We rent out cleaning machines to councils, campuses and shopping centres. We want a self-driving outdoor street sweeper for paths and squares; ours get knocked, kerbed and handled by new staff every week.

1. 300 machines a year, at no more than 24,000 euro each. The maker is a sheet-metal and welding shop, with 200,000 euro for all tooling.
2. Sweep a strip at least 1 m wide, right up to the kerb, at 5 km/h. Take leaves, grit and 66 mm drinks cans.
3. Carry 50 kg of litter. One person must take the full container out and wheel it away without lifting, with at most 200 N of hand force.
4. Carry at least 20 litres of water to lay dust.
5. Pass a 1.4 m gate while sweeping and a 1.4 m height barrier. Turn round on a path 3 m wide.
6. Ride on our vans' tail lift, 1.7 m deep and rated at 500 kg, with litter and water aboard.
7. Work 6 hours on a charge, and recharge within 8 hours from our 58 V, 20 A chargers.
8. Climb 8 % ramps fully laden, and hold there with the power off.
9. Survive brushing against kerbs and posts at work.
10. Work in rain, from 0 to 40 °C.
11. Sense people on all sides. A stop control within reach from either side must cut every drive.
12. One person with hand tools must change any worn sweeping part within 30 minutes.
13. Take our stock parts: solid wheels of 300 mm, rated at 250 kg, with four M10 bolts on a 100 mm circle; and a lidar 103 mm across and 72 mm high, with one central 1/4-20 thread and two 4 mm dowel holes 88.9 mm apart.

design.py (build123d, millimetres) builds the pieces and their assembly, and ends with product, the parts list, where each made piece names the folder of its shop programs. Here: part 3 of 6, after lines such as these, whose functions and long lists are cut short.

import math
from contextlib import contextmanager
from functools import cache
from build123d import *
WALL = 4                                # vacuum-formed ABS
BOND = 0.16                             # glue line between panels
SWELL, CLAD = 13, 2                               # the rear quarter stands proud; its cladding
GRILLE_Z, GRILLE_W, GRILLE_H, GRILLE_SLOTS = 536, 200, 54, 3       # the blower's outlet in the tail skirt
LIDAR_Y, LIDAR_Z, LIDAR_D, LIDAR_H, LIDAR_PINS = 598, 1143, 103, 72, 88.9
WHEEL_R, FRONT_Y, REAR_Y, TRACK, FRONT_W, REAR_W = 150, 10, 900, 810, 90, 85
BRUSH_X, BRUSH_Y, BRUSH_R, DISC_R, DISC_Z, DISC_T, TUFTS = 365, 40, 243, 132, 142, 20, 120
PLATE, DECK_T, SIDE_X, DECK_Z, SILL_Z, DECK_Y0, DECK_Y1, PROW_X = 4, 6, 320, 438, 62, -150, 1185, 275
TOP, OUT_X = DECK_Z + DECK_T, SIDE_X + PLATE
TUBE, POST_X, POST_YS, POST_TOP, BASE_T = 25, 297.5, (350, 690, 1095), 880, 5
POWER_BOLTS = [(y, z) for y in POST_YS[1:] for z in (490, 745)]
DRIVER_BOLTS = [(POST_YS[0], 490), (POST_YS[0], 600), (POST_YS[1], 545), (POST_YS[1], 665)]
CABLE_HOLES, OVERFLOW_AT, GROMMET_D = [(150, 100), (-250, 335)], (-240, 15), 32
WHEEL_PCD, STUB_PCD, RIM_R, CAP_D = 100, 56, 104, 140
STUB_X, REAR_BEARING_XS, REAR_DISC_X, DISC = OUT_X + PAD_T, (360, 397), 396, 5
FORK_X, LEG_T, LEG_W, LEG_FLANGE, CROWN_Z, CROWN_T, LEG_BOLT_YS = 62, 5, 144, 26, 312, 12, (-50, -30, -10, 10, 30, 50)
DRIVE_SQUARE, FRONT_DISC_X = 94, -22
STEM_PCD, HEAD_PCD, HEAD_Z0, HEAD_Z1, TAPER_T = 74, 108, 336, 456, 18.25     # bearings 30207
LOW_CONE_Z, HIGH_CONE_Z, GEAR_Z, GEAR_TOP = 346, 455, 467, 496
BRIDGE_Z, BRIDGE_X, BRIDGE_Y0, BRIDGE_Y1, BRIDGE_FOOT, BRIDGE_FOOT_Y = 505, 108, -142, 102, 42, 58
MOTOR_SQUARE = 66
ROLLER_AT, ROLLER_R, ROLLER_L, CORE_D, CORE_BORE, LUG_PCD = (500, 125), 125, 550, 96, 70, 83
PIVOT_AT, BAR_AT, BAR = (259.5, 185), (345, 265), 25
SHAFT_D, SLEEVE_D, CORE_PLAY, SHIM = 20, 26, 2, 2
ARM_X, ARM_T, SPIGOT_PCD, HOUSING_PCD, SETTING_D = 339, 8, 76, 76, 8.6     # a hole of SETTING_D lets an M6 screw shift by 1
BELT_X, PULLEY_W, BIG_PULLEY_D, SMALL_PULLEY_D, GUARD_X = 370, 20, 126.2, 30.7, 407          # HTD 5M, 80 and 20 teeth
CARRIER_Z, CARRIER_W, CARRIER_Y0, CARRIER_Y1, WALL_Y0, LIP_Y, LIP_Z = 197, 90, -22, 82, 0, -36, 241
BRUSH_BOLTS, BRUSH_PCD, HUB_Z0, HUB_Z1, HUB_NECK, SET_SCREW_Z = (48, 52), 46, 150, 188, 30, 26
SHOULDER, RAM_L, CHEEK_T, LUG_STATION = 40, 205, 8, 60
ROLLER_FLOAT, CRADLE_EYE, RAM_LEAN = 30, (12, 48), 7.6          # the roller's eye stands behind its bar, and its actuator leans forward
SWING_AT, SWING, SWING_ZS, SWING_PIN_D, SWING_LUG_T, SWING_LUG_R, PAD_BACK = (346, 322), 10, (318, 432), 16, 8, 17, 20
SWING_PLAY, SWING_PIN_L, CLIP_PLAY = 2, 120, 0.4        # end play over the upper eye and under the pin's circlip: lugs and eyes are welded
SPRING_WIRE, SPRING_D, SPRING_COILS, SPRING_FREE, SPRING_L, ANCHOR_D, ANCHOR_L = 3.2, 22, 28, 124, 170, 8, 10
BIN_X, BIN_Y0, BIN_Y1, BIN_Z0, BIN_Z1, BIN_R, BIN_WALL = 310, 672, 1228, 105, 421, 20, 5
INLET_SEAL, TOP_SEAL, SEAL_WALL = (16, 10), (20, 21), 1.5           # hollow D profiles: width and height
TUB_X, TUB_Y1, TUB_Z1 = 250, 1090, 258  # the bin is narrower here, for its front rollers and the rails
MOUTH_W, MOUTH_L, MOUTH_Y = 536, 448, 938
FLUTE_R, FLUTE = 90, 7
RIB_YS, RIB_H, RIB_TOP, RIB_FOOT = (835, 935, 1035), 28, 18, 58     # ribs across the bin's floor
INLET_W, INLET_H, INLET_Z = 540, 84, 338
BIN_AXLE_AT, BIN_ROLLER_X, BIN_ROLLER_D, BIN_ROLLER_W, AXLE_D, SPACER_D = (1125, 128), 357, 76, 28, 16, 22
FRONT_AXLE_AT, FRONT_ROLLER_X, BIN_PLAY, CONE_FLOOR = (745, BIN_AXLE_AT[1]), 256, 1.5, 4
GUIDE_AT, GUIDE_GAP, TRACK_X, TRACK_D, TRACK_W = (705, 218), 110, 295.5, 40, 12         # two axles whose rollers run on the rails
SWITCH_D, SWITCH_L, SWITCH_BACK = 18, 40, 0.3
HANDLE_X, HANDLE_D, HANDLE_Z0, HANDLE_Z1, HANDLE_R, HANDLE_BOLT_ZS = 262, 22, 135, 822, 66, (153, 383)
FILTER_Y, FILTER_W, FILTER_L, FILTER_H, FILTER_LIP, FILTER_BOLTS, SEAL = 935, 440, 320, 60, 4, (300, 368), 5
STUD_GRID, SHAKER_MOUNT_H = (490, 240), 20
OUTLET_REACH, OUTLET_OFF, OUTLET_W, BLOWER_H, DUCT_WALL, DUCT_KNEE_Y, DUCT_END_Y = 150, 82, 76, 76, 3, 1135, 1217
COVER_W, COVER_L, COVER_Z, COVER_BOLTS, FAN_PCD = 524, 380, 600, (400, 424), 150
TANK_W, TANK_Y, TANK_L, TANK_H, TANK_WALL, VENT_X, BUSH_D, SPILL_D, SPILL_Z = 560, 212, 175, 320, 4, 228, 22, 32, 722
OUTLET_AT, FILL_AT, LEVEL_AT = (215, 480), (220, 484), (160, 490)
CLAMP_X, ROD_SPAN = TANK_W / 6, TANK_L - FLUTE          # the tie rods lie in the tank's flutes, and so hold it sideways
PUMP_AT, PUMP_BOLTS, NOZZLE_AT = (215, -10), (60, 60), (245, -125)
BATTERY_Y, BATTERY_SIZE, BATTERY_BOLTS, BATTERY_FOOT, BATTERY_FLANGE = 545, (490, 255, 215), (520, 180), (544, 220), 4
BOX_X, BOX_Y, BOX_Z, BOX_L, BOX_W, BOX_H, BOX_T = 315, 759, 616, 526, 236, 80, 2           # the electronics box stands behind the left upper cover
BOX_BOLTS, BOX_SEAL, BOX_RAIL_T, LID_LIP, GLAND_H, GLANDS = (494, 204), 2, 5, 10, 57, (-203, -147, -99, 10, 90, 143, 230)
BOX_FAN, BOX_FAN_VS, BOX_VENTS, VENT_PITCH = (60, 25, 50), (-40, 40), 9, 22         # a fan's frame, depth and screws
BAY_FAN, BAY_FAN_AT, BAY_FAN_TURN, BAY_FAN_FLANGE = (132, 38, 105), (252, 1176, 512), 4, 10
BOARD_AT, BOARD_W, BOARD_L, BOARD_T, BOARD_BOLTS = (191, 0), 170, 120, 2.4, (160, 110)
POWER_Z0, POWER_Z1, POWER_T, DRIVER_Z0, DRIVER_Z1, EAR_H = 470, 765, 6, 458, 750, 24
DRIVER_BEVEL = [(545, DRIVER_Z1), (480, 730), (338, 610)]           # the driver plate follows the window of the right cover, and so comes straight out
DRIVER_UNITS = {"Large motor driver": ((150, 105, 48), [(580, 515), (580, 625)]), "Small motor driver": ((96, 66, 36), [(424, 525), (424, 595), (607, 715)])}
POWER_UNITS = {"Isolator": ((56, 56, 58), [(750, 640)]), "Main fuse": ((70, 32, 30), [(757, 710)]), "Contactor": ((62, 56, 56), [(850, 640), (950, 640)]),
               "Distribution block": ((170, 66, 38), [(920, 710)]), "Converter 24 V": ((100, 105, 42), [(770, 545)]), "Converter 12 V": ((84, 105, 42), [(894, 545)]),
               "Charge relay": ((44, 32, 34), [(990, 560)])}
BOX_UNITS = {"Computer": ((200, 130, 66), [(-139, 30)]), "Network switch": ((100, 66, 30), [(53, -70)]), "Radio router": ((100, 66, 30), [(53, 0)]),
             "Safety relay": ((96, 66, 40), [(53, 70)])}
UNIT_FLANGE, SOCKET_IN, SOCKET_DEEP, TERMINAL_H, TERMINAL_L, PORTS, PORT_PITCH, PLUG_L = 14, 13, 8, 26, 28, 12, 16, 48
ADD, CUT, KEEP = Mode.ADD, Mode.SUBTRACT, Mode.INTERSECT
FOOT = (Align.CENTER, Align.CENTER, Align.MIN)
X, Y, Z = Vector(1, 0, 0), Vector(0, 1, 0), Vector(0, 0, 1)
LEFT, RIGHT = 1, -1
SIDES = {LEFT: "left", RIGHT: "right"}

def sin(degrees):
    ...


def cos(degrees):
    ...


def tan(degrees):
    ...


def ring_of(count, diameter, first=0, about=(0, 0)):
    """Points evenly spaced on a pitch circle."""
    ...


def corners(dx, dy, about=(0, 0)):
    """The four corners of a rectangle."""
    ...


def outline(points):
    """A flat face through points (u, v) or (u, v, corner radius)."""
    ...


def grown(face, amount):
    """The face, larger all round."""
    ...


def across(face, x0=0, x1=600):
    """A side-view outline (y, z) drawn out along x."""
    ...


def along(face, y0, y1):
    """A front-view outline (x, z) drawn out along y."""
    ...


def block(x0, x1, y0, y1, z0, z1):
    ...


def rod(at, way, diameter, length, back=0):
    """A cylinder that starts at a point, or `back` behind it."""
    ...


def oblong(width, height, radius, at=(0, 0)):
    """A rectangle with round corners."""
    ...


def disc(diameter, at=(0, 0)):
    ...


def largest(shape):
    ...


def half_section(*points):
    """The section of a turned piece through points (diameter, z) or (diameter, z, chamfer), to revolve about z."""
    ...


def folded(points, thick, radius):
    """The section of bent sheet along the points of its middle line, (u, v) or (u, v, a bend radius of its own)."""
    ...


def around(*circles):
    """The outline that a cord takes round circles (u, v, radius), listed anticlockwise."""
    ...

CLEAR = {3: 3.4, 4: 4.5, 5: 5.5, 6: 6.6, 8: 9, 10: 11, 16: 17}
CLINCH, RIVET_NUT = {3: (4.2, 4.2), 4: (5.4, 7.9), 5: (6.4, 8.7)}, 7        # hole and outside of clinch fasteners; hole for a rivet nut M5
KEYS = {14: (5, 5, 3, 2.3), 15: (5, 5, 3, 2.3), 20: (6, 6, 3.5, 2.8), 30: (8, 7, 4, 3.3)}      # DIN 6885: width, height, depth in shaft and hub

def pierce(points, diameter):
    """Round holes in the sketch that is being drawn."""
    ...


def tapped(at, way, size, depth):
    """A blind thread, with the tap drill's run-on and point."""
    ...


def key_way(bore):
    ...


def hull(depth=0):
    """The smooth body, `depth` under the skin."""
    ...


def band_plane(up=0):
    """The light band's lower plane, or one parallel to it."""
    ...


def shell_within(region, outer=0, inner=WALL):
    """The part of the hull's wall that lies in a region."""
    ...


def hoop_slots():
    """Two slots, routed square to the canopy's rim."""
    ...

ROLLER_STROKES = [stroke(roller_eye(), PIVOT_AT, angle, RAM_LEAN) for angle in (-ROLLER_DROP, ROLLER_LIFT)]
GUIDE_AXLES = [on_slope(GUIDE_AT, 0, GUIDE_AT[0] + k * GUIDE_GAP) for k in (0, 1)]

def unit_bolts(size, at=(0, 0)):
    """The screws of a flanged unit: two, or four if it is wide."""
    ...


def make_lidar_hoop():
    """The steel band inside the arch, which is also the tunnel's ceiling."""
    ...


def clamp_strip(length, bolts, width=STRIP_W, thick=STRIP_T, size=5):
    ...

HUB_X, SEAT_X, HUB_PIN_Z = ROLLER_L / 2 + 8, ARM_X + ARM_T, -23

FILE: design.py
# ================================================================ bin, filter and water
def rounded_box(x0, x1, y0, y1, z0, z1, radius, depth=0):
    with BuildPart() as box:
        add(block(x0 + depth, x1 - depth, y0 + depth, y1 - depth, z0 + depth, z1 - depth))
        fillet(box.edges(), radius - depth)
    return box.part


def fluted(box, centres, depth):
    """Upright flutes stiffen a rotomoulded wall."""
    return largest(box - [rod((*p, 0), Z, 2 * (FLUTE_R + depth), 1000) for p in centres])


def is_corner(part, edge):
    normals = [face.normal_at(edge @ 0.5) for face in part.faces() if edge in face.edges()]
    return len(normals) == 2 and normals[0].get_angle(normals[1]) > 20


@cache
def bin_body(depth=0):
    """A box with a long recess in each lower edge, and deep ribs across its floor. The floor rises behind the axle, and so clears the road when it is tipped back."""
    with BuildPart() as body:
        y0, y1, z0, z1 = BIN_Y0 + depth, BIN_Y1 - depth, BIN_Z0 + depth, BIN_Z1 - depth
        wider = depth * tan(math.degrees(math.atan2(2 * RIB_H, RIB_FOOT - RIB_TOP)) / 2)
        flank_of_rib = [(RIB_TOP / 2 + wider, z0 + RIB_H, 15 + depth), (RIB_FOOT / 2 + wider, z0, 25 - depth)]
        ribs = [(y + way * v, z, r) for y in RIB_YS for way in (-1, 1) for v, z, r in flank_of_rib[::way]]
        add(across(outline([(y0, z0), *ribs, (BIN_AXLE_AT[0] + 20, z0, 300 - depth), (y1, z0 + (y1 - BIN_AXLE_AT[0] - 20) * tan(8)), (y1, z1), (y0, z1)]), depth - BIN_X, BIN_X - depth))
        for s in SIDES:
            x = s * (TUB_X - depth)
            add(block(min(x, s * 500), max(x, s * 500), 0, TUB_Y1 + depth, 0, TUB_Z1 + depth), mode=CUT)
        inner = [e for e in body.edges() if sum(abs(a - b) < 0.01 for a, b in zip((abs(e.center().X), e.center().Y, e.center().Z), (TUB_X - depth, TUB_Y1 + depth, TUB_Z1 + depth))) == 2]
        fillet(inner, 8 + depth)
        fillet([e for e in body.edges() if is_corner(body.part, e)], BIN_R - depth)
    return fluted(body.part, corners(2 * (BIN_X + FLUTE_R - FLUTE), (BIN_Y1 - BIN_Y0) / 3, (0, (BIN_Y0 + TUB_Y1) / 2)), depth)


def bin_inlet():
    return Plane.XZ * oblong(INLET_W, INLET_H, 15, (0, INLET_Z))


def filter_window():
    return oblong(FILTER_W + 4, FILTER_L + 4, 10, (0, FILTER_Y))


def bin_mouth():
    """The whole top is open but for a rim, so that the bin empties when it is tipped forward."""
    return oblong(MOUTH_W, MOUTH_L, 20, (0, MOUTH_Y))


def bin_holes():
    axles = [((s * x, *axle), X * s, AXLE_D) for s in SIDES for x, axle in ((BIN_X, BIN_AXLE_AT), *[(TUB_X, p) for p in (FRONT_AXLE_AT, *GUIDE_AXLES)])]
    return axles + [((s * HANDLE_X, BIN_Y1, z), Y, CLEAR[6]) for s in SIDES for z in HANDLE_BOLT_ZS]


@cache
def make_bin():
    """Unlatched, it runs level down the rails, held back by its handle with 160 N at most, until its four rollers stand on the road; then it is wheeled away. It goes back the same way, with no lifting."""
    with BuildPart() as hopper:
        add(bin_body())
        add(bin_body(BIN_WALL), mode=CUT)
        extrude(bin_inlet(), amount=BIN_Y0 + 10, dir=Y, mode=CUT)
        extrude(bin_mouth().moved(Pos(0, 0, BIN_Z1 - 10)), amount=20, dir=Z, mode=CUT)
        add([rod(at, way, d, 2, back=12) for at, way, d in bin_holes()], mode=CUT)
    return hopper.part


def bin_axle(roller_x, width=BIN_ROLLER_W):
    half = roller_x + width + 0.5
    with BuildPart() as axle:
        Cylinder(AXLE_D / 2, 2 * half)
        add([tapped((0, 0, s * half), -Z * s, 6, 14) for s in SIDES], mode=CUT)
    return axle.part


@cache
def make_bin_axle():
    return bin_axle(BIN_ROLLER_X)


@cache
def make_road_axle():
    return bin_axle(FRONT_ROLLER_X)


@cache
def make_guide_axle():
    return bin_axle(TRACK_X, TRACK_W)


def axle_spacer(length):
    """Cut to the moulding's width."""
    with BuildPart() as spacer:
        revolve(half_section((AXLE_D + 1, 0), (SPACER_D, 0), (SPACER_D, length - 0.3), (AXLE_D + 1, length - 0.3)), Axis.Z)
    return spacer.part


@cache
def make_roller_spacer():
    return axle_spacer(BIN_ROLLER_X - BIN_X)


@cache
def make_guide_spacer():
    return axle_spacer(TRACK_X - TUB_X)


@cache
def make_guide_cone():
    """Keeps a track roller on its axle, and centres the bin between the side plates by the steel axle's length. The front ones are the bin switches' targets."""
    top = SIDE_X - BIN_PLAY - TRACK_X - TRACK_W - 0.5
    with BuildPart() as cone:
        revolve(half_section((CLEAR[6], 0), (TRACK_D - 2, 0), (TRACK_D - 2, 3), (20, top), (11, top), (11, CONE_FLOOR), (CLEAR[6], CONE_FLOOR)), Axis.Z)
    return cone.part


@cache
def make_bin_handle():
    with BuildPart() as handle:
        with BuildLine(Plane.XZ):
            FilletPolyline((-HANDLE_X, HANDLE_Z0), (-HANDLE_X, HANDLE_Z1), (HANDLE_X, HANDLE_Z1), (HANDLE_X, HANDLE_Z0), radius=HANDLE_R)
        with BuildSketch(Plane((-HANDLE_X, 0, HANDLE_Z0))):
            Circle(HANDLE_D / 2)
            Circle(HANDLE_D / 2 - 2, mode=CUT)
        sweep()
        add([rod((s * HANDLE_X, 0, z), Y, CLEAR[6], 20, back=20) for s in SIDES for z in HANDLE_BOLT_ZS], mode=CUT)
    return handle.part


@cache
def make_handle_strip():
    """Spreads the handle's load inside the bin."""
    span = HANDLE_BOLT_ZS[1] - HANDLE_BOLT_ZS[0]
    return clamp_strip(span + 26, (-span / 2, span / 2), 40, PLATE, 6)


def gasket(window, band, thick):
    with BuildPart() as seal:
        with BuildSketch():
            add(grown(window, band))
            add(window, mode=CUT)
        extrude(amount=thick)
    return seal.part


def hollow_seal(window, width, height):
    """A D profile laid round a window, with its flat back on z = 0."""
    path = grown(window, width / 2).outer_wire()
    with BuildPart() as seal:
        for wall, mode in ((0, ADD), (SEAL_WALL, CUT)):
            half = width / 2 - wall
            with BuildSketch(Plane(path @ 0, x_dir=Z.cross(path % 0), z_dir=path % 0)):
                add(outline([(-half, wall), (half, wall), (half, height - wall, half - 1), (-half, height - wall, half - 1)]))
            sweep(path=path, mode=mode)
    return seal.part


@cache
def make_inlet_gasket():
    return hollow_seal(oblong(INLET_W, INLET_H, 15), *INLET_SEAL)


@cache
def make_bin_gasket():
    """The bin rises against it on the last 15 of its way. It is drawn flattened, as it then lies."""
    return hollow_seal(oblong(MOUTH_W, MOUTH_L, 20), TOP_SEAL[0], DECK_Z - BIN_Z1 + 1)


@cache
def make_filter_gasket():
    return gasket(filter_window(), 14, SEAL + 2)


@cache
def make_cover_gasket():
    return gasket(oblong(COVER_W, COVER_L, 40, (0, FILTER_Y)), 16, SEAL + 2)


@cache
def make_shaker_frame():
    """Carries the shaker. It stands on rubber mounts, and its bars lie on the tips of the pleats."""
    with BuildPart() as frame:
        with BuildSketch():
            RectangleRounded(STUD_GRID[0] + 20, FILTER_L, 25)
            with Locations([(x, y) for x in (-170, -100, 100, 170) for y in (-72, 72)]):
                SlotOverall(128, 56, rotation=90, mode=CUT)
            with Locations([(0, y) for y in (-100, 100)]):
                RectangleRounded(110, 70, 25, mode=CUT)
            pierce(corners(*STUD_GRID), CLEAR[6])
            pierce(corners(*SHAKER_BOLTS), CLINCH[5][0])
        extrude(amount=3)
    return frame.part


@cache
def filter_cover_body(out=0):
    """The cover's inside, on a flat flange; `out` is its wall."""
    z = TOP + SEAL
    with BuildPart() as body:
        with BuildSketch(Plane.XY.offset(z - 10)):
            add(oblong(COVER_W + 2 * out, COVER_L + 2 * out, 40 + out, (0, FILTER_Y)))
        extrude(amount=COVER_Z + out - z + 10, taper=3)
        fillet(body.edges().group_by(Axis.Z)[-1], 20 + out)
        add(block(-400, 400, FILTER_Y - 300, FILTER_Y + 300, z - 30 - out, z + out))
        fillet([e for e in body.edges() if abs(e.center().Z - z - out) < 0.01 and abs(e.center().X) < 350 and abs(e.center().Y - FILTER_Y) < 250], 7 - out)
    return body.part.solid()


def filter_cover_outline():
    return oblong(COVER_W + 34, COVER_BOLTS[1] + 22, 30, (0, FILTER_Y))


def filter_cover_holes():
    return ([((*p, TOP + SEAL + WALL), Z, CLEAR[6]) for p in corners(*COVER_BOLTS, (0, FILTER_Y))] + [((*p, COVER_Z + WALL), Z, CLEAR[5]) for p in ring_of(4, FAN_PCD, 45, (0, FILTER_Y))]
            + [((170, FILTER_Y - 90, COVER_Z + WALL), Z, 16)])


@cache
def make_filter_cover():
    with BuildPart() as cover:
        add(filter_cover_body(WALL))
        add(filter_cover_body(), mode=CUT)
        extrude(filter_cover_outline().moved(Pos(0, 0, TOP)), amount=300, dir=Z, mode=KEEP)
        add([rod((0, FILTER_Y, COVER_Z), Z, 110, 10, back=2)] + [rod(at, way, d, 2, back=8) for at, way, d in filter_cover_holes()], mode=CUT)
    return cover.part


def duct_body(wall):
    """From the blower's mouth to the grille."""
    mouth = oblong(OUTLET_W - 6 + 2 * wall, BLOWER_H - 13 + 2 * wall, 3 + wall, (OUTLET_OFF, COVER_Z + WALL + BLOWER_H / 2 + 3.5))
    end = oblong(GRILLE_W + 2 * wall, GRILLE_H + 2 * wall, 3 + wall, (0, GRILLE_Z))
    sections = ((FILTER_Y + OUTLET_REACH, mouth), (DUCT_KNEE_Y, mouth), (DUCT_END_Y - DUCT_WALL, end), (DUCT_END_Y, end))
    return Solid.make_loft([(Plane.XZ.offset(-y) * face).outer_wire() for y, face in sections], ruled=True)


@cache
def make_exhaust_duct():
    """Leads the blower's air out through the tail skirt; its saddle is bonded on the blower's mouth."""
    y, z, half = FILTER_Y + OUTLET_REACH, COVER_Z + WALL, OUTLET_W / 2 + BOND / 2
    with BuildPart() as duct:
        add(duct_body(DUCT_WALL))
        add(block(OUTLET_OFF - half - DUCT_WALL, OUTLET_OFF + half + DUCT_WALL, y - 20, y + DUCT_WALL, z + 4, z + BLOWER_H + DUCT_WALL))
        add(along(oblong(GRILLE_W + 28, GRILLE_H + 28, 17, (0, GRILLE_Z)), DUCT_END_Y - DUCT_WALL, DUCT_END_Y))
        add([duct_body(0), block(OUTLET_OFF - half, OUTLET_OFF + half, y - 30, y, z, z + BLOWER_H + BOND / 2)], mode=CUT)
    return duct.part


@cache
def make_duct_gasket():
    return gasket(oblong(GRILLE_W + 4, GRILLE_H + 4, 5), 12, SEAL + 2)


def tank_body(depth=0):
    box = rounded_box(-TANK_W / 2, TANK_W / 2, TANK_Y - TANK_L / 2, TANK_Y + TANK_L / 2, TOP, TOP + TANK_H, 20, depth)
    return fluted(box, corners(TANK_W / 3, TANK_L + 2 * (FLUTE_R - FLUTE), (0, TANK_Y)), depth)


def tank_ports():
    """The outlet to the pump, the inlet from the filler, the level switch and the overflow."""
    front, rear = TANK_Y - TANK_L / 2, TANK_Y + TANK_L / 2
    return [((OUTLET_AT[0], front, OUTLET_AT[1]), -Y, BUSH_D), ((FILL_AT[0], rear, FILL_AT[1]), Y, BUSH_D), ((LEVEL_AT[0], rear, LEVEL_AT[1]), Y, BUSH_D),
            ((OVERFLOW_AT[0], front, SPILL_Z), -Y, SPILL_D)]


@cache
def make_water_tank():
    with BuildPart() as tank:
        add(tank_body())
        add(tank_body(TANK_WALL), mode=CUT)
        add([rod(*hole, 2, back=8) for hole in [((VENT_X, TANK_Y, TOP + TANK_H), Z, 50), *tank_ports()]], mode=CUT)
    return tank.part


@cache
def make_tank_clamp():
    return clamp_strip(ROD_SPAN + 26, (-ROD_SPAN / 2, ROD_SPAN / 2), 30, PLATE, 6)


# ================================================================ electrics
def units_bolts(units):
    return [p for size, places in units.values() for at in places for p in unit_bolts(size, at)]


def driver_ears(more=0):
    """The driver plate's two ears on the middle post, which it shares with the power plate."""
    return [oblong(2 * TUBE + 2 * more, EAR_H + 2 * more, 4 + more, (y - TUBE / 2 - 2, z)) for y, z in DRIVER_BOLTS[2:]]


@cache
def make_power_plate():
    """Carries and cools the switchgear and the converters. It stays in the frame: each unit's screws lie in the right cover's window."""
    y0, y1 = POST_YS[1] - TUBE / 2, POST_YS[2] + TUBE / 2
    with BuildPart() as plate:
        with BuildSketch():
            add(oblong(y1 - y0, POWER_Z1 - POWER_Z0, 6, ((y0 + y1) / 2, (POWER_Z0 + POWER_Z1) / 2)))
            add(driver_ears(1), mode=CUT)
            pierce(POWER_BOLTS, CLEAR[5])
            pierce(units_bolts(POWER_UNITS), 4)
        extrude(amount=POWER_T)
    return plate.part


@cache
def make_driver_plate():
    """Carries and cools the five drivers. Four screws free it; it comes out through the right cover's window, and the battery after it."""
    rear = POST_YS[1] - TUBE / 2 - 1.5
    with BuildPart() as plate:
        with BuildSketch():
            add(outline([(DRIVER_BEVEL[-1][0], DRIVER_Z0, 6), (rear, DRIVER_Z0, 6), (rear, DRIVER_Z1, 6), *[(*p, 20) for p in DRIVER_BEVEL]]))
            add(driver_ears())
            pierce(DRIVER_BOLTS, CLEAR[5])
            pierce(units_bolts(DRIVER_UNITS), 4)
        extrude(amount=POWER_T)
    return plate.part


def board_bolts():
    """The board lies across the box."""
    return corners(*BOARD_BOLTS[::-1], BOARD_AT)


def pan(length, width, height):
    """Sheet with four walls folded up from z = 0."""
    x, y, z, relief = (length - BOX_T) / 2, (width - BOX_T) / 2, BOX_T / 2, 2.5 * BOX_T
    with BuildPart() as sheet:
        add(along(folded([(-x, height), (-x, z), (x, z), (x, height)], BOX_T, BOX_T), relief - width / 2, width / 2 - relief))
        add(across(folded([(-y, height), (-y, z), (y, z), (y, height)], BOX_T, BOX_T), relief - length / 2, length / 2 - relief))
        if height > 2 * LID_LIP:          # tall walls close up at the corners
            add([block(-length / 2, length / 2, s * y - z, s * y + z, 2 * relief, height) for s in SIDES])
            add([block(s * x - z, s * x + z, z + 0.5 - y, y - z - 0.5, 2 * relief, height) for s in SIDES])
    return sheet.part


@cache
def make_electronics_tray():
    """Its x runs to the rear and its y upward; the leads come in from below. Two fans on its front wall draw air from the slots in its rear wall over all that is in it."""
    with BuildPart() as tray:
        add(pan(BOX_L, BOX_W, BOX_H))
        for points, diameter in ((corners(*BOX_BOLTS), CLEAR[5]), (units_bolts(BOX_UNITS), CLINCH[4][0]), (board_bolts(), CLINCH[3][0])):
            add([rod((*p, 0), Z, diameter, BOX_T) for p in points], mode=CUT)
        add([rod((u, -BOX_W / 2, GLAND_H), Y, 25.3, BOX_T) for u in GLANDS], mode=CUT)
        for v in BOX_FAN_VS:
            add([rod((-BOX_L / 2, *p), X, d, BOX_T) for p, d in (((v, BOX_H / 2), BOX_FAN[0] - 4), *[(p, CLINCH[4][0]) for p in corners(BOX_FAN[2], BOX_FAN[2], (v, BOX_H / 2))])], mode=CUT)
        vents = [around(*[((k - (BOX_VENTS - 1) / 2) * VENT_PITCH, BOX_H / 2 + s * 22, 5) for s in SIDES]) for k in range(BOX_VENTS)]
        add([across(vent, BOX_L / 2 - BOX_T, BOX_L / 2) for vent in vents], mode=CUT)
    return tray.part


@cache
def make_electronics_lid():
    """It comes off straight out through the opening of the left upper cover."""
    with BuildPart() as lid:
        add(pan(BOX_L + 10, BOX_W + 10, LID_LIP))
        add([rod((*p, 0), Z, CLEAR[5], BOX_T) for p in corners(*BOX_BOLTS)], mode=CUT)
    return lid.part


@cache
def make_lid_gasket():
    return gasket(oblong(BOX_L - 16, BOX_W - 16, 2), 9, BOX_SEAL + 1)


@cache
def make_control_board():
    with BuildPart() as board:
        with BuildSketch():
            RectangleRounded(BOARD_W, BOARD_L, 3)
            pierce(corners(*BOARD_BOLTS), 3.2)
        extrude(amount=BOARD_T)
    return board.part


# ================================================================ standard parts
FLATS = {3: 5.5, 4: 7, 5: 8, 6: 10, 8: 13, 10: 16, 12: 18, 16: 24}
CAP_HEADS, SOCKETS = {3: 5.5, 4: 7, 5: 8.5, 6: 10, 8: 13, 10: 16}, {3: 2.5, 4: 3, 5: 4, 6: 5, 8: 6, 10: 8}
BUTTON_HEADS, NUT_HEIGHTS = {4: (7.6, 2.2), 5: (9.5, 2.75), 6: (10.5, 3.3)}, {5: 4.7, 6: 5.2, 8: 6.8, 10: 8.4, 12: 10.8, 16: 14.8}
BEARINGS = {6204: (20, 28.6, 47, 14), 6205: (25, 33.6, 52, 15)}          # bore, inner ring, outside, width


def hexagon(flats, z=0):
    return Face(Wire.make_polygon([(*p, z) for p in ring_of(6, flats / cos(30))]))


def turned(*points):
    with BuildPart() as part:
        revolve(half_section(*points), Axis.Z)
    return part.part


@cache
def make_ring(bore, outside, height):
    """A washer, seal, insert or spacer."""
    return turned((bore, 0), (outside, 0), (outside, height), (bore, height))


def socket_screw(size, length, head, top, key):
    with BuildPart() as screw:
        revolve(half_section((0, -length), (size, -length, 0.1 * size), *head, (0, top)), Axis.Z)
        extrude(hexagon(key, top), amount=0.6 * key, dir=-Z, mode=CUT)
    return screw.part


@cache
def make_cap_screw(size, length):
    return socket_screw(size, length, [(size, 0), (CAP_HEADS[size], 0), (CAP_HEADS[size], size, 0.1 * size)], size, SOCKETS[size])


@cache
def make_button_screw(size, length):
    d, h = BUTTON_HEADS[size]
    return socket_screw(size, length, [(size, 0), (d, 0), (d, 0.15 * h), (0.82 * d, 0.62 * h), (0.48 * d, h)], h, SOCKETS[size - 1])


@cache
def make_countersunk_screw(size, length):
    return socket_screw(size, length, [(size, -0.62 * size), (2.24 * size, 0)], 0, SOCKETS[size - 1])


SHOULDERS = {8: (6, 11, 13, 5.5, 4), 10: (8, 13, 16, 7, 5), 16: (12, 18, 24, 11, 8)}           # ISO 7379: thread and its length, head and its height, socket


@cache
def make_shoulder_screw(diameter, length):
    size, threaded, head, height, key = SHOULDERS[diameter]
    return socket_screw(size, length + threaded, [(size, -length), (diameter - 0.04, -length), (diameter - 0.04, 0), (head, 0), (head, height, 0.8)], height, key)


@cache
def make_set_screw():
    return socket_screw(4, 6, [(4, 0)], 0, 2)


def hexagon_head(flats, height, bore=0):
    wide = flats / cos(30)
    with BuildPart() as head:
        revolve(half_section((bore, 0), (wide + 0.2, 0, (wide - flats) / 2), (wide + 0.2, height, (wide - flats) / 2), (bore, height)), Axis.Z)
        extrude(hexagon(flats), amount=height, dir=Z, mode=KEEP)
    return head.part


@cache
def make_bolt(size, length, flats=None):
    with BuildPart() as bolt:
        add(hexagon_head(flats or FLATS[size], 0.64 * size))
        revolve(half_section((0, -length), (size, -length, 0.6), (size, 0), (0, 0)), Axis.Z)
    return bolt.part


@cache
def make_nut(size):
    return hexagon_head(FLATS[size], NUT_HEIGHTS[size], size)


@cache
def make_thin_nut(size):
    return hexagon_head(FLATS[size], size / 2, size)


@cache
def make_lock_nut(size):
    low, high = NUT_HEIGHTS[size], 4 / 3 * NUT_HEIGHTS[size]
    with BuildPart() as nut:
        add(make_nut(size))
        revolve(half_section((size, low), (0.94 * FLATS[size], low), (0.8 * FLATS[size], high), (size, high)), Axis.Z)
    return nut.part


@cache
def make_ring_nut(size):
    """The flat nut of a panel fitting."""
    return hexagon_head(size + 5, 4, size)


@cache
def make_clinch_nut(size):
    """Its origin is on the sheet's face."""
    hole, outside = CLINCH[size]
    return turned((size, -0.9), (hole, -0.9), (hole, 0), (outside, 0), (outside, 2), (size, 2))


@cache
def make_rivet_nut():
    """Its flush head, and the bulge that forms behind the wall, are left out"""
    return turned((5, -11), (RIVET_NUT, -11), (RIVET_NUT, 0), (5.5, 0), (5.5, -3), (5, -3))


@cache
def make_o_ring():
    with BuildPart() as ring:
        Torus((CAP_D + 1.5) / 2, 1.5)
    return ring.part


@cache
def make_cable_gland():
    with BuildPart() as gland:
        revolve(half_section((14.6, -8), (20, -8), (20, 6), (25, 6), (25, 25, 3), (14.6, 25)), Axis.Z)
        add(hexagon_head(24, 4, 20))
    return gland.part


@cache
def make_tube_plug():
    return turned((0, -12), (HANDLE_D - 3.8, -12, 1), (HANDLE_D - 3.8, 0), (HANDLE_D, 0), (HANDLE_D, 3, 1), (0, 3))


@cache
def make_pin(diameter, length):
    return turned((0, 0), (diameter, 0, 0.1 * diameter), (diameter, length, 0.1 * diameter), (0, length))


@cache
def make_insert():
    return turned((5, -6), (6, -6), (6, 0), (5, 0))


@cache
def make_threaded_rod(length):
    return turned((0, -length), (6, -length, 0.6), (6, 0), (0, 0))


@cache
def make_key(shaft):
    """DIN 6885 A, 22 long; its origin is on the keyway's floor."""
    width, height, *_ = KEYS[shaft]
    with BuildPart() as key:
        with BuildSketch(Plane.YZ):
            SlotOverall(22, width, rotation=90)
        extrude(amount=height)
    return key.part


@cache
def make_clip(groove, outside, thick, gap):
    """A retaining ring, open toward +x."""
    with BuildPart() as clip:
        add(make_ring(groove, outside, thick))
        add(block(0, outside, -gap / 2, gap / 2, 0, thick), mode=CUT)
    return clip.part


@cache
def make_inner_ring(number):
    bore, ring, _, width = BEARINGS[number]
    return make_ring(bore, ring, width)


@cache
def make_outer_ring(number):
    _, ring, outside, width = BEARINGS[number]
    return turned((ring + 0.1, 0), (outside, 0, 0.3), (outside, width, 0.3), (ring + 0.1, width))


@cache
def make_bearing_cone():
    """30207 with its rollers."""
    return turned((35, 0), (52, 0), (56, 3.25), (66, 3.25), (58.3, 17), (35, 17))


@cache
def make_bearing_cup():
    return turned((66.1, 3.25), (72, 3.25), (72, TAPER_T, 0.5), (57.7, TAPER_T))


@cache
def make_slotted_nut():
    """KM7."""
    with BuildPart() as nut:
        revolve(half_section((35, 0), (44, 0), (52, 2), (52, 8), (35, 8)), Axis.Z)
        with PolarLocations(26, 4):
            Box(4, 5, 20, mode=CUT)
    return nut.part


@cache
def make_bush(bore, outside, flange, length):
    """A flanged plain bearing; its origin is under the flange."""
    return turned((bore, -length), (outside, -length), (outside, 0), (flange, 0), (flange, 0.9), (bore, 0.9))


@cache
def make_knurled_screw(size, length):
    """DIN 653; its knurl is left out"""
    return turned((0, -length), (size, -length, 0.6), (size, 0), (4 * size, 0, 0.5), (4 * size, size - 1, 0.5), (0, size - 1))


@cache
def make_clevis_pin():
    return turned((0, -24), (8, -24, 0.6), (8, -21), (6, -21), (6, -20.25), (8, -20.25), (8, 0), (12, 0), (12, 2.5, 0.5), (0, 2.5))


SWING_GRIP = SWING_ZS[1] - SWING_ZS[0]


@cache
def make_swing_pin():
    d, clip = SWING_PIN_D - 0.03, -SWING_GRIP - CLIP_PLAY
    return turned((0, -SWING_PIN_L), (d, -SWING_PIN_L, 1.5), (d, clip - 1.1), (15.2, clip - 1.1), (15.2, clip), (d, clip), (d, 0), (24, 0), (24, 4, 1), (0, 4))


@cache
def make_swing_spring():
    """Along z as it is stretched, measured inside its loops"""
    r, wire = (SPRING_D - SPRING_WIRE) / 2, SPRING_WIRE / 2
    eyes = (r - wire, SPRING_L - r + wire)
    start, body = eyes[0] + r + wire, eyes[1] - eyes[0] - 2 * (r + wire)
    with BuildPart() as spring:
        coil = Edge.make_helix(body / SPRING_COILS, body, r, center=(0, 0, start))
        with BuildSketch(Plane(coil @ 0, z_dir=coil % 0)):
            Circle(wire)
        sweep(path=coil, is_frenet=True)
        for eye, z in zip(eyes, (start, start + body)):
            add(Solid.make_torus(r, wire, Plane((0, 0, eye), z_dir=Y)))
            add(rod((r + wire, 0, z), (-r - wire, 0, math.copysign(wire, eye - z)), SPRING_WIRE + 0.2, r + wire + 1))
    return spring.part


@cache
def make_spring_washer():
    """Bowed 4 high when free; it keeps the roller on its drive pins, and lets its plastic core grow."""
    half, high = SLEEVE_D / 2 + 1, CORE_PLAY + 0.3
    bow = [Edge.make_three_point_arc((-half, z), (0, z + high - 0.5), (half, z)) for z in (0, 0.5)]
    with BuildPart() as washer:
        add(along(Face(Wire([*bow, *[Edge.make_line(bow[0] @ k, bow[1] @ k) for k in (0, 1)]])), -half, half))
        add(make_ring(SHAFT_D + 0.5, 2 * half - 0.1, high), mode=KEEP)
    return washer.part


@cache
def make_spacer(size, length):
    """A hexagon spacer, tapped on top, with a stud below."""
    with BuildPart() as spacer:
        extrude(hexagon(FLATS[size]), amount=length, dir=Z)
        add(rod((0, 0, 0), -Z, size, size + 2))
        add(rod((0, 0, length), -Z, size, 2 * size + 1), mode=CUT)
    return spacer.part


BOX_MOUNT_H = BOX_X - POST_X + TUBE / 2


@cache
def make_rubber_mount():
    top = BOX_MOUNT_H
    return turned((0, 8), (5, 8), (5, 0), (30, 0), (30, 2), (26, top / 2), (30, top - 2), (30, top), (5, top), (5, top - 8), (0, top - 8))


@cache
def make_shaker_mount():
    top = SHAKER_MOUNT_H
    return turned((0, -10), (6, -10, 0.6), (6, 0), (16, 0), (16, 2), (13, top / 2), (16, top - 2), (16, top), (6, top), (6, top - 7), (0, top - 7))


@cache
def make_grommet(hole, wall):
    return turned((hole - 8, -3), (hole + 3, -3, 1), (hole + 3, 0), (hole, 0), (hole, wall), (hole + 6, wall), (hole + 6, wall + 3, 1), (hole - 8, wall + 3))

# ================================================================ wheels and brushes
def bead():
    """The rib of a rim that its tyre is moulded round."""
    return [(2 * RIM_R, -12), (2 * RIM_R + 8, -12), (2 * RIM_R + 8, 12), (2 * RIM_R, 12)]


def tyre(width, grooves, ribs):
    """A solid tyre about z, with grooves in its tread and steps in its walls."""
    wall = [(2 * RIM_R, width / 2 - 3)] + [p for d in ribs for p in ((d - 7, width / 2 - 3), (d - 4, width / 2), (d + 4, width / 2), (d + 7, width / 2 - 3))]
    wall += [(2 * WHEEL_R - 14, width / 2 - 2), (2 * WHEEL_R - 4, width / 2 - 6), (2 * WHEEL_R, width / 2 - 13)]
    tread = [p for z in grooves for p in ((2 * WHEEL_R, z + 1.5), (2 * WHEEL_R - 7, z + 1), (2 * WHEEL_R - 7, z - 1), (2 * WHEEL_R, z - 1.5))]
    return turned(*wall, *tread, *[(d, -z) for d, z in wall[::-1]], *bead())


@cache
def make_front_tyre():
    return tyre(FRONT_W, (21, 0, -21), (228, 256))


@cache
def make_rear_tyre():
    return tyre(REAR_W, (14, -14), (226, 268))


def rim(*section):
    with BuildPart() as wheel:
        revolve(half_section(*section), Axis.Z)
        with Locations(ring_of(4, WHEEL_PCD, 45)):
            Hole(CLEAR[10] / 2)
    return wheel.part


@cache
def make_front_rim():
    d, half, face = 2 * RIM_R, FRONT_W / 2 - 2, -FRONT_DISC_X
    steps = [(d - less - wide, half - down) for less, down in ((12, 5), (32, 10)) for wide in (0, 16)]           # its dish falls in rings to the hub
    return rim((d - 8, -half), (d, -half), *bead(), (d, half), (d - 8, half), *steps, (d - 52, face + DISC), (60.1, face + DISC), (60.1, face), (d - 8, face))


CAP_X = TRACK / 2 + 33


@cache
def make_rear_rim():
    d, half, face, cap = 2 * RIM_R, REAR_W / 2 - 2, REAR_DISC_X - TRACK / 2, CAP_X - TRACK / 2
    return rim((d - 8, -half), (d, -half), *bead(), (d, half), (d - 10, half), (d - 18, cap - 3), (d - 30, cap - 3), (d - 38, cap + 2), (CAP_D + 16, cap + 2), (CAP_D + 10, cap), (CAP_D + 0.6, cap),
               (CAP_D + 0.6, cap - 5), (CAP_D + 4.5, cap - 5), (CAP_D + 4.5, cap - 9), (CAP_D + 0.6, cap - 9),
               (CAP_D + 0.6, face + DISC), (66.2, face + DISC), (66.2, face), (CAP_D + 12, face), (CAP_D + 12, cap - 8), (d - 8, cap - 8))


def star(count, inner, outer, width):
    """Spokes of even width round a hub."""
    root, tip = (math.degrees(math.asin(width / 2 / r)) for r in (inner, outer))
    return Face(Wire.make_polygon([(r * cos(360 * k / count + a), r * sin(360 * k / count + a)) for k in range(count) for r, a in ((inner, -root), (outer, -tip), (outer, tip), (inner, root))]))


@cache
def make_side_brush():
    """A plastic disc with one ring of tufts that lean outward."""
    top = DISC_Z + DISC_T
    with BuildPart() as brush:
        revolve(half_section((2 * DISC_R - 22, DISC_Z + 1), (2 * DISC_R - 8, DISC_Z + 1), (2 * BRUSH_R, 6), (2 * BRUSH_R - 14, 0), (2 * BRUSH_R - 20, 0)), Axis.Z)
        extrude(star(TUFTS, DISC_R - 16, BRUSH_R + 5, 4.4), amount=top, dir=Z, mode=KEEP)
        revolve(half_section((26, DISC_Z), (2 * DISC_R, DISC_Z), (2 * DISC_R, top, 3), (68, top), (68, HUB_Z0), (26, HUB_Z0)), Axis.Z)
        add([rod((*p, DISC_Z), Z, CLEAR[6], DISC_T) for p in ring_of(3, BRUSH_PCD, 60)], mode=CUT)
    return brush.part


@cache
def make_roller_brush():
    """Ten rows of bristles on a plastic core, whose ends take the drive pins"""
    with BuildPart() as brush:
        for k in range(5):
            extrude(star(10, CORE_D / 2 - 2, ROLLER_R, 9).moved(Location((0, 0, (k - 2.5) * ROLLER_L / 5 + 2), (0, 0, 12 * abs(k - 2)))), amount=ROLLER_L / 5 - 4, dir=Z)
        Cylinder(CORE_D / 2, ROLLER_L)
        Hole(CORE_BORE / 2)
        add([rod((*p, s * ROLLER_L / 2), -Z * s, 8.2, 14) for s in SIDES for p in ring_of(2, LUG_PCD, 90)], mode=CUT)
    return brush.part


@cache
def make_bin_roller():
    return turned((AXLE_D + 0.15, 0), (24, 0), (26, 5), (56, 5), (58, 1), (BIN_ROLLER_D, 1, 4), (BIN_ROLLER_D, BIN_ROLLER_W - 1, 4), (58, BIN_ROLLER_W - 1), (56, BIN_ROLLER_W - 5), (26, BIN_ROLLER_W - 5),
                  (24, BIN_ROLLER_W), (AXLE_D + 0.15, BIN_ROLLER_W))


@cache
def make_track_roller():
    return turned((AXLE_D + 0.05, 0), (24, 0), (25, 0.5), (TRACK_D, 0.5, 1), (TRACK_D, TRACK_W - 0.5, 1), (25, TRACK_W - 0.5), (24, TRACK_W), (AXLE_D + 0.05, TRACK_W))


# ================================================================ drives
def shaft_key(shaft, z0, z1):
    """The key that a motor's shaft comes with."""
    width, height, deep, _ = KEYS[shaft]
    return block(0, shaft / 2 - deep + height, -width / 2, width / 2, z0, z1)


def bores(points, z, way, diameter, depth):
    return [rod((*p, z), way, diameter, depth) for p in points]


@cache
def make_reducer_case():
    """The traction unit's parts have their origin in the middle of the wheel, and z toward the motor."""
    with BuildPart() as case:
        revolve(half_section((70.1, -7.5), (120, -7.5, 2), (120, FORK_X - 12), (156, FORK_X - 12, 1), (156, FORK_X, 1), (70, FORK_X), (70, FORK_X + 4, 0.5), (24.1, FORK_X + 4),
                             (24.1, 14), (70.1, 14)), Axis.Z)
        add(bores(corners(DRIVE_SQUARE, DRIVE_SQUARE), FORK_X, -Z, 8, 12), mode=CUT)
    return case.part


@cache
def make_reducer_output():
    with BuildPart() as output:
        revolve(half_section((0, FRONT_DISC_X - 8), (60, FRONT_DISC_X - 8, 1), (60, FRONT_DISC_X), (124, FRONT_DISC_X, 0.5), (124, -8), (70, -8), (70, 13.5), (0, 13.5)), Axis.Z)
        add(bores(ring_of(4, WHEEL_PCD, 45), FRONT_DISC_X, Z, 10, 14), mode=CUT)
    return output.part


@cache
def make_reducer_sun():
    with BuildPart() as sun:
        revolve(half_section((0, 14), (24, 14), (24, FORK_X + 2), (14, FORK_X + 2, 0.5), (14, 34), (0, 34)), Axis.Z)
        add(key_way(14) & block(-20, 20, -20, 20, 34, 100), mode=CUT)
    return sun.part


MOTOR_X = FORK_X + LEG_T
TRACTION_PORT, ROLLER_PORT = (0, 68, MOTOR_X + 41), (0, 62, 138)        # the threads for the motors' cable glands


def can(diameter, z0, z1, rotor):
    """A motor's housing, with room for its rotor and a shaft of 14."""
    return half_section((14.1, z0), (diameter, z0), (diameter, z1, 3), (14.1, z1), (14.1, z1 - 8), (rotor + 1, z1 - 8), (rotor + 1, z0 + 12), (14.1, z0 + 12))


def rotor(end, z0, z1, tail, diameter):
    return half_section((0, end), (14, end, 0.5), (14, z0 + 12.5), (diameter, z0 + 12.5), (diameter, z1 - 8.5), (14, z1 - 8.5), (14, tail), (0, tail))


@cache
def make_traction_stator():
    with BuildPart() as stator:
        revolve(can(116, MOTOR_X, MOTOR_X + 58, 70), Axis.Z)
        extrude((oblong(114, 114, 10) - disc(100)).moved(Pos(0, 0, MOTOR_X)), amount=10, dir=Z)
        add(bores(corners(DRIVE_SQUARE, DRIVE_SQUARE), MOTOR_X, Z, CLEAR[8], 10), mode=CUT)
        add(block(-14, 14, 50, 68, MOTOR_X + 28, MOTOR_X + 54))
        add(rod(TRACTION_PORT, -Y, 20, 9), mode=CUT)
    return stator.part


@cache
def make_traction_brake():
    with BuildPart() as brake:
        revolve(half_section((14.1, MOTOR_X + 58), (92, MOTOR_X + 58), (92, MOTOR_X + 83, 2), (14.1, MOTOR_X + 83)), Axis.Z)
        add(rod((40, 0, MOTOR_X + 70), X, 6, 24))          # hand release
    return brake.part


@cache
def make_traction_encoder():
    return turned((0, MOTOR_X + 90), (14.1, MOTOR_X + 90), (14.1, MOTOR_X + 83), (48, MOTOR_X + 83), (48, MOTOR_X + 93, 2), (0, MOTOR_X + 93))


@cache
def make_traction_rotor():
    with BuildPart() as shaft:
        revolve(rotor(36, MOTOR_X, MOTOR_X + 58, MOTOR_X + 89, 70), Axis.Z)
        add(shaft_key(14, 38, 60))
    return shaft.part


@cache
def make_roller_stator():
    """Its origin is its flange; the shaft points to -z."""
    with BuildPart() as stator:
        revolve(can(98, 0, 170, 56), Axis.Z)
        add(bores(ring_of(4, SPIGOT_PCD, 45), 0, Z, 6, 15), mode=CUT)
        add(block(-16, 16, 44, 62, 120, 156))
        add(rod(ROLLER_PORT, -Y, 20, 9), mode=CUT)
    return stator.part


@cache
def make_roller_rotor():
    end = SIDE_X - BELT_X - PULLEY_W + 0.5
    with BuildPart() as shaft:
        revolve(rotor(end, 0, 170, 168, 56), Axis.Z)
        add([shaft_key(14, end + 2, end + 18), rod((0, 0, -2), -Z, 18, BELT_X - SIDE_X - 2)])
        add(rod((0, 0, end), Z, 5, 14), mode=CUT)
    return shaft.part


def pulley(diameter, teeth, bore):
    with BuildPart() as wheel:
        with BuildSketch():
            Circle(diameter / 2)
            pierce(ring_of(teeth, diameter - 1.2), 3.2)
            Circle(bore / 2, mode=CUT)
        extrude(amount=PULLEY_W)
    return wheel.part


@cache
def make_big_pulley():
    boss = SEAT_X + 14 - BELT_X
    with BuildPart() as wheel:
        add([pulley(BIG_PULLEY_D, 80, 20.03), make_ring(20.03, 28, -boss).moved(Pos(0, 0, boss))])
        add([make_ring(44, 108, 12).moved(Pos(0, 0, 8)), key_way(20)], mode=CUT)
        add(bores(ring_of(6, HOUSING_PCD), 0, Z, 20, 8), mode=CUT)          # a key reaches the housing's screws through these, with the belt on
    return wheel.part


@cache
def make_small_pulley():
    with BuildPart() as wheel:
        add([pulley(SMALL_PULLEY_D, 20, 14.03), *[make_ring(20, 38, 1.5).moved(Pos(0, 0, z)) for z in (0, PULLEY_W - 1.5)]])
        add(key_way(14), mode=CUT)
    return wheel.part


@cache
def make_belt():
    """Its teeth, which lie in the pulleys' grooves, are left out"""
    with BuildPart() as belt:
        with BuildSketch():
            for more, mode in ((1.8, ADD), (0, CUT)):
                add(around((*PIVOT_AT, SMALL_PULLEY_D / 2 + more), (*ROLLER_AT, BIG_PULLEY_D / 2 + more)), mode=mode)
        extrude(amount=15)
    return belt.part


def gearmotor(width, length, box, motor, top):
    """Its origin is its flange; the shaft points to -z."""
    with BuildPart() as case:
        extrude(oblong(width, length, 6), amount=box, dir=Z)
        revolve(half_section((0, box), (motor, box), (motor, top - 22), (motor - 4, top - 22), (motor - 4, top, 4), (0, top)), Axis.Z)
        add(rod((0, 0, 0), Z, 20.1, 30), mode=CUT)
    return case.part


def output_shaft(shoulder, length):
    """A shaft of 15 with its key and a thread M5 in its end."""
    end = -shoulder - length + 0.5
    with BuildPart() as shaft:
        revolve(half_section((0, end + 14), (5, end + 14), (5, end), (15, end, 0.5), (15, -shoulder), (20, -shoulder), (20, 29.5), (0, 29.5)), Axis.Z)
        add(shaft_key(15, end + 2, -shoulder - 1) - rod((0, 0, end), Z, 5, 14))
    return shaft.part


STEER_MOTOR_Z, PINION_Z, PINION_W = BRIDGE_Z + PLATE, GEAR_TOP - 18, 22
BRUSH_MOTOR_Z = CARRIER_Z + PLATE


@cache
def make_steering_motor():
    with BuildPart() as case:
        add([gearmotor(80, 80, 72, 76, 160), make_ring(20.1, 44, 3).moved(Pos(0, 0, -3))])
        add(bores(corners(MOTOR_SQUARE, MOTOR_SQUARE), 0, Z, 6, 12), mode=CUT)
    return case.part


@cache
def make_steering_output():
    return output_shaft(STEER_MOTOR_Z - PINION_Z - PINION_W, PINION_W)


@cache
def make_brush_motor():
    with BuildPart() as case:
        add([gearmotor(72, 80, 74, 70, 184), *bores(corners(*BRUSH_BOLTS), 0, -Z, 5, 20)])
    return case.part


@cache
def make_brush_output():
    return output_shaft(BRUSH_MOTOR_Z - HUB_Z1, HUB_Z1 - HUB_Z0)


@cache
def make_actuator_case():
    """Its origin is its upper pivot, which lies along x."""
    with BuildPart() as case:
        extrude(around((0, 0, 18), (0, 36, 18)).moved(Pos(0, 0, -42)), amount=28, dir=Z)
        add([rod((0, 0, -42), -Z, 28, 100), rod((0, 36, -42), -Z, 34, 76), across(around((0, 0, 10), (0, -20, 12)), -SHOULDER / 2 + 0.1, SHOULDER / 2 - 0.1)])
        add([rod((0, 0, 0), X, 10.04, 30, back=30), rod((0, 0, -50), -Z, 20.1, 100)], mode=CUT)
    return case.part


@cache
def make_actuator_rod():
    with BuildPart() as ram:
        revolve(half_section((0, -RAM_L - 8), (20, -RAM_L - 8, 2), (20, -52 - ROLLER_STROKES[1]), (0, -52 - ROLLER_STROKES[1])), Axis.Z)
        add([block(-4.2, 4.2, -20, 20, -RAM_L - 20, -RAM_L + 16 + ROLLER_FLOAT), rod((0, 0, -RAM_L), X, 8.04, 20, back=20)], mode=CUT)
    return ram.part


@cache
def make_steering_encoder():
    """It rides on the stem. Its spring tether only keeps it from turning, and the tether's wide holes follow the bridge when that is shifted."""
    with BuildPart() as case:
        revolve(half_section((14.1, 3), (52, 3), (52, 28, 2), (14.1, 28)), Axis.Z)
        add([block(-6, 6, s * 23 - 0.25, s * 23 + 0.25, 0, 4) for s in SIDES])
        add([block(-6, 6, s * 32 - 9, s * 32 + 9, 0, 0.5) for s in SIDES])
        add(bores([(0, -33), (0, 33)], 0, Z, 7, 2), mode=CUT)
    return case.part


@cache
def make_encoder_hub():
    with BuildPart() as hub:
        revolve(half_section((10.02, 2), (14, 2), (14, 28.5), (22, 28.5), (22, 38.5, 0.5), (10.02, 38.5)), Axis.Z)
        add(rod((0, 0, 33.5), X, 4, 12), mode=CUT)
    return hub.part


@cache
def make_proximity_switch():
    return turned((0, -7.5), (8, -7.5, 0.4), (8, 26), (5, 30), (0, 30))


@cache
def make_bin_switch():
    """A type for flush mounting; its face is at z = 0, and its target passes within 3.3 of it."""
    return turned((0, 0), (SWITCH_D, 0, 0.5), (SWITCH_D, SWITCH_L - 6), (8, SWITCH_L), (0, SWITCH_L))


@cache
def make_speed_pickup():
    with BuildPart() as pickup:
        extrude(around((0, 0, 9), (0, 20, 7)), amount=4, dir=Z)
        add(rod((0, 0, 0), Z, 12, REAR_DISC_X - STUB_X - 13.5))
        add(rod((0, 20, 0), Z, CLEAR[5], 4), mode=CUT)
    return pickup.part


# ================================================================ air and water
@cache
def make_filter():
    """A pleated panel in a flanged frame, which goes up through the deck from the bin's bay. The air passes through the pleats, which are drawn coarse and solid"""
    pleats = [(k * 10 - FILTER_W / 2 + 15, 12 + (FILTER_H - 16) * (k % 2)) for k in range(FILTER_W // 10 - 2)]
    with BuildPart() as panel:
        extrude(oblong(FILTER_W, FILTER_L, 8), amount=FILTER_H - 6, dir=Z)
        extrude(oblong(FILTER_W + 34, FILTER_BOLTS[1] + 24, 20), amount=FILTER_LIP, dir=Z)
        add(bores(corners(*FILTER_BOLTS), 0, Z, 12, FILTER_LIP + SEAL))
        add([block(18 - FILTER_W / 2, FILTER_W / 2 - 18, 18 - FILTER_L / 2, FILTER_L / 2 - 18, 0, FILTER_H), *bores(corners(*FILTER_BOLTS), 0, Z, CLEAR[6], 10)], mode=CUT)
        add(along(outline([(x, z - 4) for x, z in pleats] + [(x, z + 4) for x, z in pleats[::-1]]), 10 - FILTER_L / 2, FILTER_L / 2 - 10))
    return panel.part


SHAKER_H, SHAKER_BOLTS = 38, (60, 76)


@cache
def make_shaker_case():
    with BuildPart() as case:
        extrude(oblong(76, 92, 6), amount=5, dir=Z)
        add([block(-22, 22, -20, 20, 5, 20), rod((0, 0, SHAKER_H), X, 60, 56, back=56)])
        add([rod((0, 0, SHAKER_H), X, 10.1, 60, back=60), *[rod((s * 34, 0, SHAKER_H), X * s, 52, 18) for s in SIDES], *bores(corners(*SHAKER_BOLTS), 0, Z, CLEAR[5], 6)], mode=CUT)
    return case.part


@cache
def make_shaker_rotor():
    with BuildPart() as weights:
        add([rod((0, 0, SHAKER_H), X, 10, 49, back=49), *[rod((s * 34.5, 0, SHAKER_H - 8), X * s, 32, 14) for s in SIDES]])
    return weights.part


@cache
def make_blower_case():
    """A scroll with its inlet below, its outlet toward -x and the motor on top."""
    with BuildPart() as case:
        extrude(disc(224, (0, 8)), amount=BLOWER_H, dir=Z)
        add([block(-OUTLET_REACH, 0, OUTLET_OFF - OUTLET_W / 2, OUTLET_OFF + OUTLET_W / 2, 0, BLOWER_H), rod((0, 0, BLOWER_H), Z, 96, 70)])
        add([Solid.extrude(disc(218, (0, 8)).moved(Pos(0, 0, 10)), Z * 63), block(-151, 0, 47, 117, 10, 73), rod((0, 0, 0), Z, 108, 10), rod((0, 0, 70), Z, 14.1, 60),
             *bores(ring_of(4, FAN_PCD, 45), 0, Z, 5, 9)], mode=CUT)
        add([block(-150, -147, y - 1, y + 1, 10, 73) for y in range(57, 117, 10)])          # finger guard
    return case.part


@cache
def make_blower_wheel():
    with BuildPart() as wheel:
        revolve(half_section((0, 66), (180, 66), (180, 69), (14, 69), (14, 129.5), (0, 129.5)), Axis.Z)
        with BuildSketch(Plane.XY.offset(14)):
            with PolarLocations(70, 9):
                Rectangle(44, 2, rotation=40)
        extrude(amount=52)
    return wheel.part


@cache
def make_vent_cap():
    """A rubber plug whose bead snaps behind the tank's wall."""
    return turned((42, -12), (48, -12), (53, -6), (53, -TANK_WALL - 0.5), (51, -TANK_WALL - 0.5), (51, 0), (62, 0), (62, 16, 2), (3, 16), (3, 13), (42, 13))


def tank_fitting(bore, *outside):
    """Its barbed stem is pushed through a rubber bush."""
    return turned((bore, -20), (13, -20), (16.5, -10.5), (15, -10.5), (15, 0), (24, 0), (24, 5), *outside, (bore, outside[-1][1]))


@cache
def make_tank_outlet():
    return tank_fitting(6, (12, 5), (12, 22, 0.8))


@cache
def make_tank_inlet():
    return tank_fitting(9, (16, 5), (16, 22, 0.8))


@cache
def make_level_switch():
    return turned((0, -50), (13, -50), (13, -20), (16.5, -10.5), (15, -10.5), (15, 0), (24, 0), (24, 10, 1), (0, 10))


@cache
def make_overflow():
    """Always open, and four times the filler's bore in area: the tank cannot come under pressure."""
    return turned((18, -20), (23, -20), (26.5, -10.5), (25, -10.5), (25, 0), (34, 0), (34, 5), (22, 5), (22, 22, 0.8), (18, 22))


@cache
def make_fill_coupling():
    """A hose coupling under a black cap, in the tail's left corner."""
    return turned((0, -6), (9, -6), (9, -40), (16, -40, 0.8), (16, -14), (22, -14), (22, 0), (34, 0), (34, 3), (64, 3), (64, 12), (52, 20), (30, 24), (0, 25))


PUMP_H = 38


@cache
def make_water_pump():
    with BuildPart() as pump:
        extrude(oblong(72, 72, 6), amount=4, dir=Z)
        add([block(-18, 18, -22, 22, 4, 20), rod((0, 20, PUMP_H), -Y, 48, 85), along(oblong(50, 54, 10, (0, PUMP_H)), 20, 54), rod((0, 54, PUMP_H), Y, 9, 16), *[rod((s * 10, 40, PUMP_H), Z, 7, 44) for s in SIDES]])
        add(bores(corners(*PUMP_BOLTS), 0, Z, CLEAR[4], 4), mode=CUT)
    return pump.part


@cache
def make_nozzle():
    """Put in from below; the hose goes in its upper end."""
    with BuildPart() as nozzle:
        revolve(half_section((3, -22), (9, -22), (9, -13), (10, -13), (10, 0), (12, 0), (12, 14), (8, 18), (1, 18), (3, 14)), Axis.Z)
        extrude(hexagon(14) - disc(6), amount=7, dir=Z)
    return nozzle.part


# ================================================================ electrics and sensors
@cache
def make_battery():
    length, width, height = BATTERY_SIZE
    with BuildPart() as pack:
        extrude(oblong(length, width, 8), amount=height, dir=Z)
        extrude(oblong(*BATTERY_FOOT, 6), amount=BATTERY_FLANGE, dir=Z)
        add([block(-length / 2 + 10, -length / 2 + 60, -20, 20, height, height + 18), *[block(x - 6, x + 6, -60, 60, height, height + 14) for x in (-120, 120)]])
        add(bores(corners(*BATTERY_BOLTS), 0, Z, CLEAR[6], BATTERY_FLANGE), mode=CUT)
    return pack.part


def unit_case(size):
    """A boxed unit on two flanges, with ribs on top."""
    length, width, height = size
    with BuildPart() as case:
        extrude(oblong(length, width, 3), amount=height, dir=Z)
        extrude(oblong(length + 2 * UNIT_FLANGE, width, 4), amount=3, dir=Z)
        if width > 60:
            with Locations((0, 0, height)):
                with GridLocations(0, 12, 1, width // 12 - 1):
                    Box(length - 50, 6, 8, mode=CUT)
        add(bores(unit_bolts(size), 0, Z, CLEAR[4], 3), mode=CUT)
    return case.part


@cache
def make_unit(size, terminals=None):
    """It has a row of keyed sockets at each end, on top or on a step of the height `terminals`"""
    length, width, height = size
    with BuildPart() as unit:
        add(unit_case(size))
        if terminals:
            with Locations([(s * length / 2, 0, terminals) for s in SIDES]):
                Box(2 * TERMINAL_L, width, height, align=FOOT, mode=CUT)
        with Locations([(s * (length / 2 - SOCKET_IN), 0, terminals or height) for s in SIDES]):
            Box(14, width - 8, 2 * SOCKET_DEEP, mode=CUT)
    return unit.part


@cache
def make_computer():
    """Its sockets are in the face that looks down, about 80 over the box's lower wall"""
    size = BOX_UNITS["Computer"][0]
    with BuildPart() as computer:
        add(unit_case(size))
        with Locations([((k - (PORTS - 1) / 2) * PORT_PITCH, -size[1] / 2, GLAND_H - BOX_T) for k in range(PORTS)]):
            Box(PORT_PITCH - 3, 2 * SOCKET_DEEP, 11, mode=CUT)
    return computer.part


@cache
def make_fan(size, flange=None):
    """An axial fan behind its finger guard; the impeller is left out"""
    frame, deep, bolts = size
    with BuildPart() as fan:
        extrude(oblong(frame, frame, 4), amount=deep, dir=Z)
        add(make_ring(0.4 * frame, min(frame - 4, 1.15 * bolts), deep), mode=CUT)
        add([make_ring(d - 4, d, 2).moved(Pos(0, 0, deep - 2)) for d in range(round(0.4 * frame) + 14, round(1.15 * bolts), 16)])
        add([block(-frame / 2, frame / 2, -2, 2, deep - 4, deep), block(-2, 2, -frame / 2, frame / 2, deep - 4, deep)])
        add(bores(corners(bolts, bolts), 0, Z, CLEAR[4], deep) + (bores(corners(bolts, bolts), flange, Z, 9, deep) if flange else []), mode=CUT)
    return fan.part


def bay_fan_place():
    return at(BAY_FAN_AT, (sin(BAY_FAN_TURN), cos(BAY_FAN_TURN), 0), (-cos(BAY_FAN_TURN), sin(BAY_FAN_TURN), 0))


@cache
def make_fan_gasket():
    """Foam strip round the bay fan's mouth, drawn as the skirt's curve shapes it"""
    frame, deep, _ = BAY_FAN
    with BuildPart() as seal:
        add(bay_fan_place() * Pos(0, 0, deep) * gasket(oblong(frame - 14, frame - 14, 2), 7, 20))
        add(hull(WALL - SWELL - CLAD - 1.5), mode=KEEP)
    return seal.part


@cache
def make_slot_seal(side):
    """Sealant that closes a slot in the roof round the hoop, and on the left round the lidar's cable"""
    up = band_plane().z_dir
    with BuildPart() as seal:
        add(shell_within(Solid.extrude(hoop_slots()[side == RIGHT].moved(Pos(up * -60)), up * 120)))
        add(make_lidar_hoop().moved(Pos(0, LIDAR_Y, 0)), mode=CUT)
        if side == LEFT:
            above, bend = map(Vector, lidar_lead()[-2:])
            add([rod(bend, way, 5, 40, back=2) for way in (above - bend, -Z)], mode=CUT)
    return seal.part


@cache
def make_antenna():
    return turned((4, -14), (10, -14), (10, 0), (86, 0), (86, 12), (70, 26), (36, 33), (0, 34), (0, -4), (4, -4))


@cache
def make_lidar_base():
    """One thread 1/4-20 in the middle, and two dowel holes."""
    with BuildPart() as base:
        revolve(half_section((0, 9), (6.35, 9), (6.35, 0), (LIDAR_D, 0, 1), (LIDAR_D, 19, 0.5), (0, 19)), Axis.Z)
        add(bores([(0, s * LIDAR_PINS / 2) for s in SIDES], 0, Z, 4.1, 6), mode=CUT)
    return base.part
